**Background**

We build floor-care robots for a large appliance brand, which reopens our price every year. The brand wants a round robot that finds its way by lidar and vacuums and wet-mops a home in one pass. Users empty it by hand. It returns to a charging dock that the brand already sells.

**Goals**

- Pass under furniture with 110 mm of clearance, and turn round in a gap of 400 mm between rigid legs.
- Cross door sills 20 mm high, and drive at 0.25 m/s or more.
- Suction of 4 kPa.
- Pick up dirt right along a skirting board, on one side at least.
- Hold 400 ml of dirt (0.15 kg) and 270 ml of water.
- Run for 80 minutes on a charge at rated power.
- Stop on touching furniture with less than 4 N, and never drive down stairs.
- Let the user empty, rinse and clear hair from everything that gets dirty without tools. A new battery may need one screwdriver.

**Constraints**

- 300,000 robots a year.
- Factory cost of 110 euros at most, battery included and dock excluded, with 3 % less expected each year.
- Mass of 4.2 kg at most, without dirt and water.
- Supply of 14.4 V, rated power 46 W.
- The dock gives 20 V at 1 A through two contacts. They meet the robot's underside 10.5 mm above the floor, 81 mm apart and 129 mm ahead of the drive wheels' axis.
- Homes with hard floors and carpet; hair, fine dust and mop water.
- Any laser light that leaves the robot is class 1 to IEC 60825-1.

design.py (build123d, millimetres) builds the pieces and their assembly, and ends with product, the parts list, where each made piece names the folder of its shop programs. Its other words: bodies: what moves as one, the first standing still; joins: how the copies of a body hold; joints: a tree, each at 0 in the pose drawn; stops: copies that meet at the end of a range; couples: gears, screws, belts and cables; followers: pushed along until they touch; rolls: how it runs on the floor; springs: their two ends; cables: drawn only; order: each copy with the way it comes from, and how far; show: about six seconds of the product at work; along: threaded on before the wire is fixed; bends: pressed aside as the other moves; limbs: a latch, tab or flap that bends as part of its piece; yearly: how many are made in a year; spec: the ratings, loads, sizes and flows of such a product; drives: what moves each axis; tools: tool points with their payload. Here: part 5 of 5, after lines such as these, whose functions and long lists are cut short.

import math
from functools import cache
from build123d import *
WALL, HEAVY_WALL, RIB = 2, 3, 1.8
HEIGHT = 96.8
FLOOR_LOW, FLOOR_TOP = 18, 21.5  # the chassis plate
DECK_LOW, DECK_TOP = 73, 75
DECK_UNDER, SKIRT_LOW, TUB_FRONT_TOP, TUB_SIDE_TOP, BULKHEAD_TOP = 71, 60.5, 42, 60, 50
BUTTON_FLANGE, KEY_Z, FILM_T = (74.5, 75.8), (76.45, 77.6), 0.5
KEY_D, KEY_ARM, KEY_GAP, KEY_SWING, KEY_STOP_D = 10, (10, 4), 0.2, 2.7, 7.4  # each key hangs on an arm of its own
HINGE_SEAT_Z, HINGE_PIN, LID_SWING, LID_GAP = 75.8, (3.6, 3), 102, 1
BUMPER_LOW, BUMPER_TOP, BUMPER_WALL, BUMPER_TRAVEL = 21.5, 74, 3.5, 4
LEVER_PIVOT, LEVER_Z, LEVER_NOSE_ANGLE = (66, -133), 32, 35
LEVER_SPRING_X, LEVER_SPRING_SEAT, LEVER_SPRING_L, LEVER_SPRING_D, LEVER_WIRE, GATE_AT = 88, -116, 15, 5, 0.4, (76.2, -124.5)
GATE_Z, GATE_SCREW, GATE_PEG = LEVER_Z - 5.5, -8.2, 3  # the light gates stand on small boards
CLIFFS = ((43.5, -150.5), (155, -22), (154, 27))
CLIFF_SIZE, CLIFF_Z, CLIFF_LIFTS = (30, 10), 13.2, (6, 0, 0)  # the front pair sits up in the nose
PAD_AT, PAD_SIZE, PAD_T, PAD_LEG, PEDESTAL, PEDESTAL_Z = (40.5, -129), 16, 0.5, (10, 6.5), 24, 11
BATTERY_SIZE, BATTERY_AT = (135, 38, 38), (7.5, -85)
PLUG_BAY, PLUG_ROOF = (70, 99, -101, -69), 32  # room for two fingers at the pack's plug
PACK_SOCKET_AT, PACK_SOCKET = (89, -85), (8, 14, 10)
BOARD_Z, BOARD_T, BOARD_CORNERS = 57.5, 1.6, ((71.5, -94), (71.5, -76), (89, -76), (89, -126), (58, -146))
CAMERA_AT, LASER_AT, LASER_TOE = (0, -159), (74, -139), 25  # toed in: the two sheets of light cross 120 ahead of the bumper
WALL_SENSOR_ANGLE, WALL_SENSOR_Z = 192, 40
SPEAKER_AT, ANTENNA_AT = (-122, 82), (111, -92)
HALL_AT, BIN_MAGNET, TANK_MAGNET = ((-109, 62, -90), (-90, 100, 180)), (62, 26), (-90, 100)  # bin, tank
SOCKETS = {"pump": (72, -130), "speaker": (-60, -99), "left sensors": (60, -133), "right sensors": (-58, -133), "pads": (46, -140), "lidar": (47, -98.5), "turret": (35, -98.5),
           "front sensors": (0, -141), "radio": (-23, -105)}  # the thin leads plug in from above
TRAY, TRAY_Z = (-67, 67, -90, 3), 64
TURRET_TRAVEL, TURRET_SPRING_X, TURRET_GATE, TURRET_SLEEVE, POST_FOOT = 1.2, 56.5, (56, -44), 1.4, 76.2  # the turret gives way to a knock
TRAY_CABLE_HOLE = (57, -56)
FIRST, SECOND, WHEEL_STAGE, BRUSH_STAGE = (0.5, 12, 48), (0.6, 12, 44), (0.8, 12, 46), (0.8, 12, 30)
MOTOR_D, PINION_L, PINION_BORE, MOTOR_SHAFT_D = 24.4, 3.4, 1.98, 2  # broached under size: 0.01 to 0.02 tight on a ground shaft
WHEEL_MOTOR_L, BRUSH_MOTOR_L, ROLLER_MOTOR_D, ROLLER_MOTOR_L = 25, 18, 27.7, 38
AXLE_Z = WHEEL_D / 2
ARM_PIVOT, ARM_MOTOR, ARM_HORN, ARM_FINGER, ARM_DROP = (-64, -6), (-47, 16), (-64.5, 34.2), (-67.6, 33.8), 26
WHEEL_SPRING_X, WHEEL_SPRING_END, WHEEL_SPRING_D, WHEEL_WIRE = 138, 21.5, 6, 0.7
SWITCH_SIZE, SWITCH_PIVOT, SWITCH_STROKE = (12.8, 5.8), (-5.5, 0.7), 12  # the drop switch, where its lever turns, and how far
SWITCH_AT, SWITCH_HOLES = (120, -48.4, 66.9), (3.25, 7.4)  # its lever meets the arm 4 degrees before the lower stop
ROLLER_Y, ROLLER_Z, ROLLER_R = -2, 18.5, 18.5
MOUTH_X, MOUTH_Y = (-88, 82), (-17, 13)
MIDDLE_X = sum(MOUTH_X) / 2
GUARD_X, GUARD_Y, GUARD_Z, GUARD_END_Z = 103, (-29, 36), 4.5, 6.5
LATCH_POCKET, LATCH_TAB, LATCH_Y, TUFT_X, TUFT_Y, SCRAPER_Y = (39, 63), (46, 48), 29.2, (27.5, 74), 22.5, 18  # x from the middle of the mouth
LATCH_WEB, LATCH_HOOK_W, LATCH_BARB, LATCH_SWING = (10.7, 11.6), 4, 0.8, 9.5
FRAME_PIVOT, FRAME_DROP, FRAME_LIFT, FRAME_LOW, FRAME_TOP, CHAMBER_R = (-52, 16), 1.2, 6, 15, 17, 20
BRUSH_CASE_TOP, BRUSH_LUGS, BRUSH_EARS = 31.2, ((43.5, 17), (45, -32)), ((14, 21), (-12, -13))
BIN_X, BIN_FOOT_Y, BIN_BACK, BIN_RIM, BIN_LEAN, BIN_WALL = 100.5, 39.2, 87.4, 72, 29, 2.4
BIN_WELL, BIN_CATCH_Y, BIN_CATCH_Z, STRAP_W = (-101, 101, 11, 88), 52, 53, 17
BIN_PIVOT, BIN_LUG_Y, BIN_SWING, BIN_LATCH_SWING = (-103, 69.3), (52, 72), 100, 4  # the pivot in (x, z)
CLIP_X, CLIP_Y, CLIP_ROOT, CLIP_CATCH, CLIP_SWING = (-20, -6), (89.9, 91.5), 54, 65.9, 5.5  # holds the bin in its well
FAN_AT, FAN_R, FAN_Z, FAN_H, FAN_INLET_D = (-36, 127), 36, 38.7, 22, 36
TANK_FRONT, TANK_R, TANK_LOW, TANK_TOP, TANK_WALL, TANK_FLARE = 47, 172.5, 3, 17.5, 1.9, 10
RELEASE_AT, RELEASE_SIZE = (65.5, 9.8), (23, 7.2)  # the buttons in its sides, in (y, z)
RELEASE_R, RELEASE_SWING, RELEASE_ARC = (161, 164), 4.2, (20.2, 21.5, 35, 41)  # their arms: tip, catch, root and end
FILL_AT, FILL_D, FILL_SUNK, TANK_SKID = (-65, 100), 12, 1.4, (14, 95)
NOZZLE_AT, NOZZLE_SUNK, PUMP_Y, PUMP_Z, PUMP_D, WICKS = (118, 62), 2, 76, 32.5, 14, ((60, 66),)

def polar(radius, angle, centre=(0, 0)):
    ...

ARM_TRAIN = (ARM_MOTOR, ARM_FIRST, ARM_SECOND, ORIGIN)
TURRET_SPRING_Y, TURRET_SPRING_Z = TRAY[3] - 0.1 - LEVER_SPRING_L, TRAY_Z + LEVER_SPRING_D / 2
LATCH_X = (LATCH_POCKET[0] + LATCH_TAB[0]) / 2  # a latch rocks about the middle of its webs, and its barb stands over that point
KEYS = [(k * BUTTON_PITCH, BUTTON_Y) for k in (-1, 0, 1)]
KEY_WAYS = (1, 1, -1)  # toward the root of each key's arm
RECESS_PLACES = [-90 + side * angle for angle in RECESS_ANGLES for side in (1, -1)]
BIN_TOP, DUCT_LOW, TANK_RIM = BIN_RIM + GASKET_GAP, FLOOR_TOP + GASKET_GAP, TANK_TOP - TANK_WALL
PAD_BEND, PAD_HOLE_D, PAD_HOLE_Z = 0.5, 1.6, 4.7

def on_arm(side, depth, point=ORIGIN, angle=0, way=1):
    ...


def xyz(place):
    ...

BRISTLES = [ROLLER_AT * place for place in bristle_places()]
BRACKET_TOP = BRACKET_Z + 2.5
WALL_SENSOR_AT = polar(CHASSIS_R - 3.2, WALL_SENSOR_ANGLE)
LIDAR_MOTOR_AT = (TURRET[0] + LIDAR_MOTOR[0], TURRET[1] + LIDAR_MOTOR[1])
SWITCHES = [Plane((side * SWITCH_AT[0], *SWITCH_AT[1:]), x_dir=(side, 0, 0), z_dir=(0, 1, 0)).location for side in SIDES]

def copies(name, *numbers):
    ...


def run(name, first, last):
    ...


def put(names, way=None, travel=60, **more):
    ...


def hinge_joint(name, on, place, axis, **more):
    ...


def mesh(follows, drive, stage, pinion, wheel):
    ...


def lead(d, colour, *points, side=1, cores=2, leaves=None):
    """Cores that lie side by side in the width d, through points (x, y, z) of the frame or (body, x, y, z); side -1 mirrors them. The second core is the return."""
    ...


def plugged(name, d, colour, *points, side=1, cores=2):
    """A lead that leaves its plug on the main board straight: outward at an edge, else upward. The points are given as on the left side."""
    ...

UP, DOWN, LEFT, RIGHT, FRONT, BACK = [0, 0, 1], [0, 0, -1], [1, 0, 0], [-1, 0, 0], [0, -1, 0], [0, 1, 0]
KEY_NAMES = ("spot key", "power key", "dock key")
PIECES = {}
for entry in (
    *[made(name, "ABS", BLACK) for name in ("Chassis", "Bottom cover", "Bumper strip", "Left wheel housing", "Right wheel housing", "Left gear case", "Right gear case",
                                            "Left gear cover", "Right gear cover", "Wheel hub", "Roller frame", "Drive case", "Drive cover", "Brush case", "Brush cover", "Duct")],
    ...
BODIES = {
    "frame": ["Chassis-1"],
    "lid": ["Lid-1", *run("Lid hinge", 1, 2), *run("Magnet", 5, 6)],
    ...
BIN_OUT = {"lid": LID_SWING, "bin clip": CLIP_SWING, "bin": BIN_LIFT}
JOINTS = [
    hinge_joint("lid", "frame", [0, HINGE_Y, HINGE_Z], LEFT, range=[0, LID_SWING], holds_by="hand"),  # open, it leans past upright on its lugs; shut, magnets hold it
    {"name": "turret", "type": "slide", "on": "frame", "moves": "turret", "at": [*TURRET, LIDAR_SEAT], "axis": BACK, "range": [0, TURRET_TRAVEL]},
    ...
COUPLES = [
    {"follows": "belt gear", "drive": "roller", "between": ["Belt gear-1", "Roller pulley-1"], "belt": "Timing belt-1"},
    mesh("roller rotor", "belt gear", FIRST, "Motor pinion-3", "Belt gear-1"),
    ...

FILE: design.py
DRIVES = [
    {"joint": "roller", "by": ["Roller motor-1", "Roller rotor-1"], "rated": 0.06, "peak": 0.2, "speed": 7800},
    {"joint": "side brush", "by": ["Brush motor-1", "Brush rotor-1"], "rated": 0.04, "peak": 0.15, "speed": 1000},
    {"joint": "lidar", "by": ["Lidar motor-1", "Lidar pulley-1"], "rated": 0.003, "peak": 0.01, "speed": 1800},
    {"joint": "fan", "by": ["Fan housing-1", "Fan impeller-1"], "rated": 0.009, "peak": 0.022, "speed": 150000},
]
STOPS = [
    {"joint": "lid", "at": 0, "between": ["Lid-1", "Top shell-1"]}, {"joint": "lid", "at": LID_SWING, "between": ["Lid hinge-1", "Top shell-1"]},
    *[{"joint": "turret", "at": end, "between": ["Turret base-1", "Top shell-1"]} for end in (0, TURRET_TRAVEL)],
    *[{"joint": name, "at": KEY_SWING, "between": [name, "Main board-1"]} for name in KEY_NAMES],  # its switch bottoms after 0.25; a harder push meets the shell
    {"joint": "bin", "at": 0, "between": ["Bin-1", "Chassis-1"]}, {"joint": "bin lid", "at": 0, "between": ["Bin gasket-1", "Bin-1"]}, {"joint": "bin lid", "at": BIN_SWING, "between": ["Bin lid-1", "Bin-1"]},
    {"joint": "bumper", "at": 0, "between": ["Bumper strip-1", "Chassis-1"]}, {"joint": "bumper", "at": BUMPER_TRAVEL, "between": ["Bumper-1", "Chassis-1"]},
    {"joint": "roller frame", "at": -FRAME_DROP, "between": ["Roller frame-1", "Bottom cover-1"]}, {"joint": "roller frame", "at": FRAME_LIFT, "between": ["Roller frame-1", "Chassis-1"]},
    {"joint": "tank", "at": 0, "between": ["Tank lid-1", "Chassis-1"]},
]
JOINS = [
    *[[name, "Chassis-1", "press"] for name in (*run("Charging pad", 1, 2), "Nozzle-1")],  # the pads' legs are also twisted over inside
    ["Pack socket-1", "Chassis-1", "snap"], *[[name, "Bottom cover-1", "glue"] for name in run("Pile strip", 1, 2)],
    *[[name, "Chassis-1", "glue"] for name in (*run("Battery pad", 1, 2), "Antenna-1", "Exhaust foam-1")],  # self-adhesive
    *[[name, "Chassis-1", "glue"] for name in ("Wall sensor-1", "Speaker-1", "Pump-1")],  # a notch, a ring and two cradles locate these, and adhesive tape holds them
    *[[name, "Sensor bracket-1", "glue"] for name in ("Camera-1", *run("Line laser", 1, 2))],  # once they are aimed
    *[[name, "Bumper-1", "glue"] for name in ("Front window-1", *run("Recess window", 1, 4))],  # bonded all round in their flared seats, which also keeps the dust out
    *[[name, "Lid-1", "weld"] for name in run("Lid hinge", 1, 2)],
    *[[name, "Top shell-1", "glue"] for name in run("Magnet", 3, 4)], *[[name, "Lid-1", "glue"] for name in run("Magnet", 5, 6)],
    ["Front cover-1", "Top shell-1", "snap"], ["Button film-1", "Button strip-1", "glue"],
    ["Caster stem-1", "Caster fork-1", "press"], ["Caster pin-1", "Caster fork-1", "snap"],
    ["Roller guard-1", "Roller frame-1", "snap"],  # its front tongues are hooked in, and it swings shut on the two latches
    ["Bellows-1", "Roller frame-1", "glue"],
    *[[name, "Roller guard-1", "stake"] for name in run("Guard wire", 1, 2)], *[[name, "Roller guard-1", "glue"] for name in ("Scraper-1", *run("Tuft", 1, 4))],
    *[[name, "Roller core-1", "overmould"] for name in run("Roller blade", 1, 2)], *[[name, "Roller core-1", "press"] for name in run("Bristle tuft", 1, len(BRISTLES))],
    ["Idle plug-1", "Roller core-1", "press"], ["Idle pin-1", "Idle plug-1", "press"], ["Cap inner ring-1", "Idle pin-1", "press"], ["Cap outer ring-1", "End cap-1", "press"],
    *[[name, "Axle-1", "press"] for name in ("Drive plug-1", "Roller pulley-1", "Inner ring-5", "Cap inner ring-2")],
    ["Cap outer ring-2", "Drive cover-1", "press"], ["Gear bush-1", "Belt gear-1", "press"],
    ["Outer ring-5", "Drive case-1", "press"], ["Gear pin-5", "Drive case-1", "press"], ["Motor pinion-3", "Roller rotor-1", "press"],
    *[[name, "Brush case-1", "press"] for name in run("Gear pin", 6, 7)],
    ["Motor pinion-4", "Brush rotor-1", "press"], ["Felt ring-3", "Brush cover-1", "glue"],
    ["Side brush-1", "Brush gear-1", "press"],  # it clicks on, and pulls off by hand
    *[[name, "Side brush-1", "overmould"] for name in run("Bristle bundle", 1, 3)],
    ["Magnet-1", "Bin-1", "glue"], *[[name, "Bin-1", "press"] for name in run("Bin pin", 1, 2)],
    ["Bin flap-1", "Bin-1", "glue"],  # along its top edge alone: the air stream swings it open
    ["Bin gasket-1", "Bin lid-1", "glue"], ["Duct seal-2", "Filter-1", "glue"], ["Duct gasket-1", "Duct-1", "glue"],  # the foams are self-adhesive
    ["Duct seal-1", "Duct-1", "glue"], ["Fan seal-1", "Duct-1", "glue"], ["Outlet seal-1", "Fan housing-1", "glue"],
    ["Air tube-1", "Nozzle-1", "press"], ["Air tube-1", "Pump-1", "press"],
    ["Tank lid-1", "Tank-1", "weld"], ["Fill plug-1", "Tank lid-1", "press"], ["Tank pin-1", "Tank-1", "snap"], ["Magnet-2", "Tank lid-1", "glue"],  # plastics are welded by ultrasound
    *[[name, "Tank-1", "press"] for name in run("Wick", 1, 2)],
    *[[f"{hand} tank latch-1", "Tank lid-1", "press"] for hand in ("Left", "Right")],
    *[[name, "Tank-1", "glue"] for name in run("Hook tape", 1, 2)], *[[name, "Mop cloth-1", "sew"] for name in ("Mop hem-1", "Mop binding-1", *run("Loop tape", 1, 2))],
]
LIMBS = [
    *[{"name": name, "of": "Button strip-1", "at": [x + way * KEY_ARM[0], y, sum(KEY_Z) / 2], "axis": [0, -way, 0], "range": [0, KEY_SWING],
       "box": [[x - way * (KEY_D / 2 + 0.5), -KEY_D / 2 - 0.5, BOARD_Z], [x + way * (KEY_ARM[0] - 0.2), KEY_D / 2 + 0.5, KEY_Z[1] + 0.1]]} for name, (x, y), way in zip(KEY_NAMES, KEYS, KEY_WAYS)],
    {"name": "bin clip", "of": "Bin-1", "at": [sum(CLIP_X) / 2, sum(CLIP_Y) / 2, CLIP_ROOT], "axis": LEFT, "range": [0, CLIP_SWING],
     "box": [[CLIP_X[0] - 1, CLIP_Y[0] - 0.5, CLIP_ROOT + 0.2], [CLIP_X[1] + 1, CLIP_Y[1] + 2, DECK_TOP + 1]]},
    {"name": "bin latch", "of": "Bin lid-1", "at": [BIN_X + 1.2, BIN_CATCH_Y, BIN_TOP], "axis": FRONT, "range": [0, BIN_LATCH_SWING], "after": BIN_OUT,
     "box": [[BIN_X - 0.5, BIN_CATCH_Y - 9, BIN_CATCH_Z - 4], [BIN_X + 6, BIN_CATCH_Y + 9, BIN_TOP - 0.2]]},
]
SPRINGS, FOLLOWERS, WHEEL_STEPS = [], [], []
for n, side, hand in ((1, 1, "left"), (2, -1, "right")):
    out, inward = [side, 0, 0], [-side, 0, 0]
    case, cover, housing = (f"{hand.title()} {name}-1" for name in ("gear case", "gear cover", "wheel housing"))
    pair, screws, arm = (2 * n - 1, 2 * n), run("Case screw", 6 * n - 5, 6 * n), f"{hand} arm"
    motor = [f"{name}-{n}" for name in ("Wheel motor", "Wheel rotor", "Encoder board", "Encoder magnet")]
    train = [f"{hand} {name}" for name in ("wheel", "second gear", "first gear", "rotor")]
    BODIES.update({
        arm: [case, cover, *screws, motor[0], motor[2], f"Felt ring-{n}", *copies("Motor screw", *pair), *copies("Gear pin", *pair), *copies("Outer ring", *pair)],
        train[0]: [f"Tyre-{n}", f"Wheel hub-{n}", f"Wheel axle-{n}", f"Wheel gear-{n}", *copies("Inner ring", *pair)],
        train[1]: [f"Second gear-{n}"], train[2]: [f"First gear-{n}"], train[3]: [motor[1], motor[3], f"Motor pinion-{n}"],
        f"{hand} lever": [f"Bumper lever-{n}"], f"{hand} drop lever": [f"Drop lever-{n}"],
    })
    JOINTS += [hinge_joint(arm, "frame", xyz(on_arm(side, 0, ARM_PIVOT)), LEFT, range=[-ARM_DROP, 0], lifted=True),
               *[hinge_joint(name, arm, xyz(on_arm(side, depth, place)), LEFT) for name, place, depth in zip(train, ARM_TRAIN[::-1], (-4, 9, 5, 0))],
               hinge_joint(f"{hand} lever", "frame", [side * LEVER_PIVOT[0], LEVER_PIVOT[1], LEVER_Z], [0, 0, side], range=[0, 9]),
               hinge_joint(f"{hand} drop lever", "frame", xyz(SWITCHES[n - 1] * Pos(SWITCH_PIVOT[0], 0, SWITCH_PIVOT[1])), [0, 0, side], range=[0, SWITCH_STROKE])]  # it trips at 26 of the tyre's 29 mm of drop
    COUPLES += [mesh(train[1], train[0], WHEEL_STAGE, f"Second gear-{n}", f"Wheel gear-{n}"), mesh(train[2], train[1], SECOND, f"First gear-{n}", f"Second gear-{n}"),
                mesh(train[3], train[2], FIRST, f"Motor pinion-{n}", f"First gear-{n}")]
    DRIVES += [{"joint": train[0], "by": motor[:2], "rated": 0.25, "peak": 0.7, "speed": 490}]
    STOPS += [{"joint": arm, "at": 0, "between": [case, housing]}, {"joint": arm, "at": -ARM_DROP, "between": [case, "Chassis-1"]}]
    FOLLOWERS += [{"joint": f"{hand} lever", "between": [f"Bumper lever-{n}", "Bumper-1"], "toward": -1},
                  {"joint": f"{hand} drop lever", "between": [f"Drop lever-{n}", case], "toward": -1}]
    latch, (root_x, root_y) = f"{hand.title()} tank latch-1", polar(sum(RELEASE_R) / 2, RELEASE_ARC[2] - 2)
    LIMBS += [{"name": f"{hand} release", "of": latch, "box": [[side * 155 - 20, TANK_FRONT, 0], [side * 155 + 20, root_y, FLOOR_LOW]],
               "at": [side * root_x, root_y, RELEASE_AT[1]], "axis": [0, 0, -side], "range": [0, RELEASE_SWING]}]
    rock_x = MIDDLE_X + side * LATCH_X
    LIMBS += [{"name": f"{hand} guard latch", "of": "Roller guard-1", "at": [rock_x, LATCH_Y, sum(LATCH_WEB) / 2], "axis": [0, side, 0], "range": [0, LATCH_SWING],
               "box": [[rock_x + side * 2.5 - 3.5, LATCH_Y - 4.7, GUARD_Z], [rock_x + side * 2.5 + 3.5, LATCH_Y + 4.7, FRAME_TOP + 3]]}]
    spring_x, spring_z, push_x = side * WHEEL_SPRING_X, AXLE_Z + ARM_HORN[1], side * LEVER_SPRING_X
    SPRINGS += [{"copy": f"Wheel spring-{n}", "from": ["frame", [spring_x, WHEEL_SPRING_END - 1, spring_z]], "to": [arm, [spring_x, ARM_HORN[0] + 1, spring_z]]},
                {"copy": f"Lever spring-{n}", "from": ["frame", [push_x, LEVER_SPRING_SEAT, LEVER_Z]], "to": [f"{hand} lever", [push_x, LEVER_SPRING_SEAT - LEVER_SPRING_L, LEVER_Z]]},
                {"copy": f"Lever spring-{n + 2}", "from": ["frame", [side * TURRET_SPRING_X, TURRET_SPRING_Y + LEVER_SPRING_L, TURRET_SPRING_Z]],
                 "to": ["turret", [side * TURRET_SPRING_X, TURRET_SPRING_Y, TURRET_SPRING_Z]]}]
    JOINS += [[f"Tyre-{n}", f"Wheel hub-{n}", "overmould"], [f"Motor pinion-{n}", motor[1], "press"], [f"Felt ring-{n}", case, "glue"],
              [f"Wheel hub-{n}", f"Wheel axle-{n}", "overmould"], *[[name, f"Wheel axle-{n}", "press"] for name in (f"Wheel gear-{n}", *copies("Inner ring", *pair))],
              *[[name, case, "press"] for name in (*copies("Gear pin", *pair), *copies("Outer ring", *pair))],
              [f"Pivot pin-{n}", housing, "press"], [f"Drop switch-{n}", housing, "press"]]
    WHEEL_STEPS += [
        {"group": f"{hand} tyre", "steps": [put(f"Wheel axle-{n}"), put(f"Wheel hub-{n}", inward, 12), put(f"Tyre-{n}", out, 25), put(f"Felt ring-{n}", out, 30),
                                            put([f"Outer ring-{pair[0]}", f"Inner ring-{pair[0]}"], out, 30)]},
        {"group": f"{hand} gearbox", "steps": [
            put(case), put(motor, inward, 30), put(copies("Motor screw", *pair), out, 20), put(f"Motor pinion-{n}", out, 20), put(copies("Gear pin", *pair), out, 20),
            put(f"@{hand} tyre", inward, 45), put([f"Outer ring-{pair[1]}", f"Inner ring-{pair[1]}"], out, 20),  # this bearing and the gear are pressed on while the hub lies on the anvil
            put(f"First gear-{n}", out, 20), put(f"Second gear-{n}", out, 20), put(f"Wheel gear-{n}", out, 20), put(cover, out, 15), put(screws, out, 15)]},
        {"group": f"{hand} wheel module", "steps": [put(housing), put([f"Drop switch-{n}", f"Drop lever-{n}"], DOWN, 50), put(f"@{hand} gearbox", DOWN, 60), put(f"Pivot pin-{n}", out, 45), put(f"Wheel spring-{n}", UP, 12)]},
        put(f"@{hand} wheel module", UP, 80)]

ORDER = [
    put("Chassis-1"), put(run("Cliff sensor", 1, 6), UP), put(run("Cliff screw", 1, 6), UP), put("Pack socket-1", UP, 15),
    put(run("Charging pad", 1, 2), DOWN, 15), put([*run("Light gate", 1, 2), *run("Hall sensor", 1, 2)], UP), put(copies("Sensor screw", 1, 2, 4, 5), UP), put(run("Bumper lever", 1, 2), UP),
    put(run("Lever washer", 1, 2), UP), put(run("Lever screw", 1, 2), UP), put(run("Lever spring", 1, 2), UP),
    {"group": "caster", "steps": [put("Caster wheel-1"), put("Caster pin-1", LEFT, 25)]},
    {"group": "caster fork", "steps": [put("Caster fork-1"), put("@caster", DOWN, 25)]},
    put("@caster fork", DOWN, 30), put("Caster stem-1", UP, 30),
    *WHEEL_STEPS, put(run("Housing screw", 1, 6), UP),
    {"group": "side drive", "steps": [
        put("Brush case-1"), put(["Brush motor-1", "Brush rotor-1"], UP, 15), put(run("Motor screw", 5, 6), DOWN, 20), put("Motor pinion-4", DOWN, 20), put(run("Gear pin", 6, 7), DOWN, 20),
        put("First gear-3", DOWN, 20), put("Second gear-3", DOWN, 20), put("Brush gear-1", DOWN, 20), put("Brush cover-1", DOWN, 20), put(run("Case screw", 16, 18), DOWN, 15), put("Felt ring-3", DOWN, 15)]},
    put("@side drive", DOWN, 45), put(run("Brush screw", 1, 2), DOWN, 20),
    {"group": "belt gear", "steps": [put("Belt gear-1"), put("Gear bush-1", RIGHT, 12)]},
    {"group": "roller drive", "steps": [
        put("Drive case-1"), put(["Outer ring-5", "Inner ring-5"], LEFT, 15), put(["Roller motor-1", "Roller rotor-1"], RIGHT, 15), put(run("Roller motor screw", 1, 2), LEFT, 20), put("Motor pinion-3", LEFT, 20),
        put("Gear pin-5", LEFT, 20), put("@belt gear", LEFT, 20), put("Axle-1", LEFT, 40), put("Drive plug-1", RIGHT, 25), put("Timing belt-1", LEFT, 15), put("Roller pulley-1", LEFT, 15),
        put(["Cap outer ring-2", "Cap inner ring-2"], LEFT, 10), put("Drive cover-1", LEFT, 15), put(run("Case screw", 13, 15), LEFT, 15)]},
    {"group": "end cap", "steps": [put("End cap-1"), put(["Cap outer ring-1", "Cap inner ring-1"], LEFT, 10)]},
    {"group": "roller", "steps": [
        put("Roller core-1"), put("Roller blade-1", FRONT, 20), put("Roller blade-2", BACK, 20),
        *[put(f"Bristle tuft-{k}", xyz(Location(Plane(place).z_dir)), 10) for k, place in enumerate(BRISTLES, 1)],
        put("Idle plug-1", RIGHT, 15), put("Idle pin-1", RIGHT, 15), put("@end cap", RIGHT, 10)]},
    {"group": "roller module", "steps": [put("Roller frame-1"), put("Bellows-1", BACK, 20), put("@roller", DOWN, 40), put("@roller drive", LEFT, 60), put(run("Drive screw", 1, 2), LEFT, 25)]},
    put("@roller module", DOWN, 50), put(run("Pivot strap", 1, 2), DOWN, 15), put(run("Strap screw", 1, 4), DOWN, 20),
    {"group": "duct", "steps": [put("Duct-1"), put("Duct seal-1", FRONT, 10), put("Fan seal-1", UP, 10), put("Duct gasket-1", DOWN, 10)]},
    put("@duct", UP), put(run("Duct screw", 1, 2), UP),
    {"group": "fan", "steps": [put(["Fan housing-1", "Fan impeller-1"]), put(run("Grommet", 1, 3), UP, 20), put(run("Fan sleeve", 1, 3), UP, 20), put("Outlet seal-1", LEFT, 10)]},
    put("@fan", UP), put(run("Fan screw", 1, 3), UP), put("Exhaust foam-1", UP), put("Nozzle-1", DOWN, 15), put("Air tube-1", UP), put("Pump-1", path=[[0, 6, 0], [0, 0, 50]]),
    put(["Speaker-1", "Antenna-1", "Wall sensor-1"], UP),
    {"group": "front sensors", "steps": [put("Sensor bracket-1"), put(["Camera-1", *run("Line laser", 1, 2)], UP, 15)]},
    put("@front sensors", UP, 40), put(run("Bracket screw", 1, 2), UP, 40), put("Main board-1", UP, 30), put(run("Board screw", 1, 4), UP, 30),
    put("Rear wall-1", UP, 70), put("Top shell-1", UP, 60), put(run("Shell screw", 1, 6), UP, 25), put(run("Magnet", 3, 4), UP, 10),
    put(["Light gate-3", *run("Lever spring", 3, 4)], UP, 20), put("Sensor screw-3", UP, 20),
    # the leads of the lidar and of this gate were plugged to the board before the shell went on, and are drawn up through the tray
    put([f"Lidar {name}-1" for name in ("base", "head", "outer ring", "inner ring", "motor", "pulley", "belt")], UP, 35),
    {"group": "turret", "steps": [put("Turret base-1"), put("Turret cap-1", UP, 15), put(run("Cap screw", 1, 4), DOWN, 20)]},
    put("@turret", UP, 35), put(run("Turret sleeve", 1, 4), UP, 15), put(run("Lidar screw", 1, 4), UP, 35),
    {"group": "bumper", "steps": [put("Bumper-1"), put("Front window-1", FRONT, 15), *[put(f"Recess window-{k + 1}", [*polar(1, angle), 0], 15) for k, angle in enumerate(RECESS_PLACES)]]},
    put("@bumper", FRONT, 200), put("Bumper strip-1", DOWN, 25), put(run("Strip screw", 1, 6), DOWN, 20),
    put(run("Battery pad", 1, 2), DOWN), put("Battery-1", DOWN), put("Bottom cover-1", DOWN, 25), put(run("Bottom screw", 1, 4), DOWN, 25), put(run("Pile strip", 1, 2), DOWN, 10),
    {"group": "guard", "steps": [put("Roller guard-1"), put([*run("Guard wire", 1, 2), "Scraper-1", *run("Tuft", 1, 4)], DOWN, 10)]},
    put("@guard", DOWN, 25),
    {"group": "side brush", "steps": [put(run("Bristle bundle", 1, 3)), put("Side brush-1", UP, 15)]},
    put("@side brush", DOWN, 20),
    {"group": "filter", "steps": [put("Filter-1"), put("Duct seal-2", BACK, 10)]},
    {"group": "bin lid", "steps": [put("Bin lid-1"), put("Bin gasket-1", DOWN, 20)]},
    {"group": "bin", "steps": [put("Bin-1"), put("Bin flap-1", UP), put("Magnet-1", RIGHT, 10), put("@filter", UP), put("@bin lid", UP, 20), put("Bin pin-1", FRONT, 15), put("Bin pin-2", BACK, 15)]},
    put("@bin", UP, 80), put("Button strip-1", UP, 20), put("Button film-1", UP, 10),
    {"group": "lid", "steps": [put("Lid-1"), put([*run("Lid hinge", 1, 2), *run("Magnet", 5, 6)], DOWN, 10)]},
    put("@lid", UP, 45), put("Front cover-1", UP, 40),
    {"group": "tank roller", "steps": [put("Tank roller-1"), put("Tank pin-1", LEFT, 15)]},
    {"group": "mop", "steps": [put("Mop cloth-1"), put("Mop binding-1", DOWN, 10), put("Mop hem-1", FRONT, 10), put(run("Loop tape", 1, 2), UP, 10)]},
    {"group": "tank", "steps": [put("Tank-1"), put(run("Wick", 1, 2), UP, 20), put("Left tank latch-1", path=[[-2.8, 0, 0], [0, 0, 20]]), put("Right tank latch-1", path=[[2.8, 0, 0], [0, 0, 20]]),
                                put("Tank lid-1", UP, 10), put(["Magnet-2", "Fill plug-1"], UP, 10),
                                put(run("Hook tape", 1, 2), DOWN, 10), put("@mop", LEFT, 340), put("@tank roller", DOWN, 15)]},
    put("@tank", BACK, 150),
]

# Rails: the dock's 20 V 1 A comes in by the two pads to a charger that needs no other supply. The pack's 14.4 V passes a 10 A plug, a 10 A fuse and the main switch, 7.6 A at most:
# two wheel bridges (limited to 0.7 A each), the roller's bridge (limited to 2.8 A), the side brush switch (0.4 A), the fan (2.2 A, with its own driver) and the 5 V converter (0.8 A).
# 5 V 2 A feeds the processor, lidar, pump and amplifier; 3.3 V 0.5 A the controller and all sensors.
# The controller measures the pack's current and slows the fan when the robot would otherwise draw more than its rated 46 W.
# Each wheel lead carries motor, encoder and drop switch; each sensor lead the cliff sensors and light gate of its side (the right one the wall and Hall sensors too);
# the front lead camera and lasers. The robot has no stop button: the middle key stops it, and a long press or the controller's watchdog turns the main switch off.
OVER = DECK_UNDER - 1.4  # the height at which thin leads cross the board
SENSOR_WAY = ((64, -130, OVER), (70, -126, OVER))
RIM_WAY = ((98, -106, 69), (124, -88, 68.5), (146, -67, 69.5), (147, -50, 69.5), (152, -32, 62))
PACK_END, SENSOR_TOP = BATTERY_AT[0] + BATTERY_SIZE[0] / 2, FLOOR_TOP + 6

CABLES = [
    *lead(3.2, "red", (PACK_END, -96, 22), (85, -97, 19), (94, -91, 16), (95, -79, 16), (89, -75.5, 18), (88, -82, 22), (*PACK_SOCKET_AT, PLUG_ROOF - 1)),  # a loop in the bay
    *plugged("battery", 3.2, "red", (99, -84.5, 55), (93, -85, 46), (*PACK_SOCKET_AT, PLUG_ROOF + HEAVY_WALL + 3)),
    *plugged("roller", 2.4, "red", (103, -96, 56), (104, -80, 47), (92, -65, 47), (60, -58, 48), (45, -52, 48), (41, -45, 44), ("roller frame", 43, -42, 38)),
    *plugged("side brush", 2, "red", (98, -96, 57), (93, -86, 53), (86, -81, 52), (83, -80, BRUSH_CASE_TOP + BRUSH_MOTOR_L), side=-1),
    # the loop under the tray lets the lidar's plug come 70 mm up through the opening
    *plugged("lidar", 1.8, "white", (52, -98, OVER), (62, -97, 69), (68.5, -92.5, 63), (67, -83, 58.3), (60, -67, 57.5), (50, -48, 54), (46, -24, 53), (32, -20, 53), (27, -38, 55), (16, -44, 57)),
    *lead(1.6, "red", (LIDAR_MOTOR_AT[0] + MOTOR_D / 2, -44, 54), (-14, -44, 55), (12, -44, 57)),
    *plugged("turret", 1.4, "blue", (39, -102, OVER), (56, -103, OVER), (66, -99, 68), (70.2, -91, 63), (69.5, -80, 58.8), (60, -63, 58), (*TRAY_CABLE_HOLE, TRAY_Z - 1.5), (59.5, -52, 66),
             (TURRET_GATE[0] + 4, TURRET_GATE[1] - 3, 66)),
    *plugged("front sensors", 1.8, "white", (0, -145, OVER), (0, -151, 66), (0, -157, BRACKET_TOP + 10)),
    *plugged("fan", 2.8, "yellow", (104, -86, 64), *RIM_WAY[1:], (153, 0, 52), (151, 34, 46), (137, 64, 46), (112, 100, 56), (78, 124, 65), (55.5, 135, 64.3), side=-1),
    *plugged("pump", 1.8, "red", (76, -127, OVER), (81, -122, OVER), *RIM_WAY, (153, 0, 52), (151, 34, 46), (136, 64, 42), (132, 88, 42), (126, 101, 43), (119, 106, 42), (118, 107, PUMP_Z + 7)),
    *plugged("speaker", 1.6, "green", (65, -100, OVER), (72, -102, OVER), *[(x, y - 2, z + 0.6) for x, y, z in RIM_WAY], (156, 0, 48), (154, 34, 42), (139, 60, 38), (135, 76, 32), (134.5, 82, FLOOR_TOP + 5), side=-1),
    *plugged("right sensors", 1.4, "blue", *SENSOR_WAY, *RIM_WAY[:4], (152, -34, 58), (150, 0, 44), (150, 34, 38), (130, 58, 32), (-HALL_AT[0][0], HALL_AT[0][1], SENSOR_TOP), side=-1),
    *lead(1.4, "blue", (*HALL_AT[0][:2], SENSOR_TOP), (-109, 68, 32), (-109, 88, 33), (-99, 97, 32), (*HALL_AT[1][:2], SENSOR_TOP)),
    *plugged("right sensors", 1.4, "blue", *SENSOR_WAY, *RIM_WAY[:4], (152, -38, 62), (-WALL_SENSOR_AT[0], WALL_SENSOR_AT[1], WALL_SENSOR_Z + 12), side=-1),
    *lead(1.2, "black", (ANTENNA_AT[0], ANTENNA_AT[1] - 10, FLOOR_TOP + 0.6), (105, -105, 36), (101, -107, 57), (94, -107, 68), (70, -113, 69), (40, -115, 69), (-6, -104, 66),
          (SOCKETS["radio"][0] + 6, SOCKETS["radio"][1] + 7, BOARD_Z + BOARD_T + 2.5), cores=1),
]
for side, hand in ((1, "left"), (-1, "right")):
    wheel, sensors = f"{hand} wheel", f"{hand} sensors"
    CABLES += [
        # the bow ahead of the housing pays out as the wheel drops
        *plugged(wheel, 3, "yellow", (104, -110, 61), (114, -106, 59), (121, -95, 58), (118, -85, 58), (103, -76, 58), (100, -71, 58),
                 (f"{hand} arm", 99.5, ARM_MOTOR[0] - 4, AXLE_Z + ARM_MOTOR[1] + 8.5), side=side),
        *plugged(wheel, 1.2, "white", (99, -111, 65), (106, -94, 66.5), (101, -76, 68), (101, -48, 67), (106, -37, 66.5), (113, -35, 66.9), (SWITCH_AT[0] - 2, SWITCH_AT[1] + 9.4, SWITCH_AT[2]), side=side),
        *plugged(sensors, 1.4, "blue", (64, -135, OVER), (78, -137, 66), (87, -134, 52), (83, -138, 41), (70, -141, 39), (52, -147, 38), (*CLIFFS[0], SENSOR_TOP + CLIFF_LIFTS[0]), side=side),
        *plugged(sensors, 1.4, "blue", (64, -134, OVER), (79, -135, 66), (88, -131, 52), (83, -126, 40), (GATE_AT[0] + 3.5, GATE_AT[1], GATE_Z + 7), side=side),
        *plugged(sensors, 1.4, "blue", *SENSOR_WAY, *RIM_WAY, (*CLIFFS[1], SENSOR_TOP), side=side),
        *lead(1.4, "blue", (*CLIFFS[1], SENSOR_TOP), (156, -8, 32), (156, 13, 32), (*CLIFFS[2], SENSOR_TOP), side=side),
        *plugged("front sensors", 1.4, "white", (4, -144, OVER), (22, -149, 67), (55, -149, 63), (71, -142, 59), (*LASER_AT, BRACKET_TOP + 8), side=side),
    ]
for colour, x, way in (("red", PAD_AT[0], [(54, -120.5, 40)]), ("black", -PAD_AT[0], [(56, -120.5, 44), (40, -118, 44), (0, -114, 44), (-30, -116, 42)])):
    CABLES += plugged("pads", 1, colour, (51, -141, OVER), (64, -143, 69), (80, -137, 64), (85, -131, 53), (76, -125, 48), *way, (x, PAD_AT[1] + 5, 26), (x, PAD_AT[1] + 7, PEDESTAL_Z + PAD_HOLE_Z), cores=1)

product = {
    "name": "Lidar robot vacuum and mop",
    "yearly": 300000,
    "pieces": PIECES, "bodies": BODIES, "joins": JOINS, "joints": JOINTS, "stops": STOPS, "couples": COUPLES, "followers": FOLLOWERS, "limbs": LIMBS,
    "springs": SPRINGS, "drives": DRIVES,
    "bends": [["Bellows-1", "Bin-1"], ["Duct seal-1", "Bin-1"], ["Bin gasket-1", "Bin-1"], ["Nozzle-1", "Tank lid-1"]],
    "rolls": {"along": FRONT, "wheels": [["left wheel", "Tyre-1"], ["right wheel", "Tyre-2"], ["caster wheel", "Caster wheel-1"], ["tank roller", "Tank roller-1"]]},
    "tools": [{"on": "Roller guard-1", "at": [MIDDLE_X, ROLLER_Y, GUARD_Z], "payload_kg": 0},
              {"on": "Bin-1", "at": [0, 55, 45], "payload_kg": 0.15}, {"on": "Tank-1", "at": [0, 100, RELEASE_AT[1]], "payload_kg": 0.27}],  # dust and water
    "cables": CABLES, "order": ORDER,
    "show": [
        {"move": {"roll": 250, "lidar": 720, "side brush": 720, "roller": 1440, "fan": 2160}, "seconds": 2.5, "steady": True},
        {"move": {"bumper": BUMPER_TRAVEL, "roller frame": FRAME_LIFT, "lidar": 900}, "seconds": 0.5},
        {"move": {"roll": 100, "bumper": 0, "roller frame": 0, "caster": 180, "lidar": 1440, "side brush": 1260, "roller": 2520, "fan": 3600}, "seconds": 1.5},
        {"move": {"lid": LID_SWING}, "seconds": 1}, {"move": {"lid": 0}, "seconds": 0.8},
    ],
    "spec": {"size": [350, 353, HEIGHT], "grams": 3700, "volts": 14.4, "watts": 46, "flows": [
        {"of": "air", "bar": 0.04, "in": [MIDDLE_X, MOUTH_Y[1] + 5, FRAME_TOP + 3], "out": [FAN_AT[0] + FAN_R - 4, FAN_AT[1] + 26, FAN_Z + FAN_H / 2]},
        {"of": "water", "bar": 0.02, "in": [*FILL_AT, RELEASE_AT[1]], "out": [*WICKS[0], TANK_LOW + 1]}]},
}
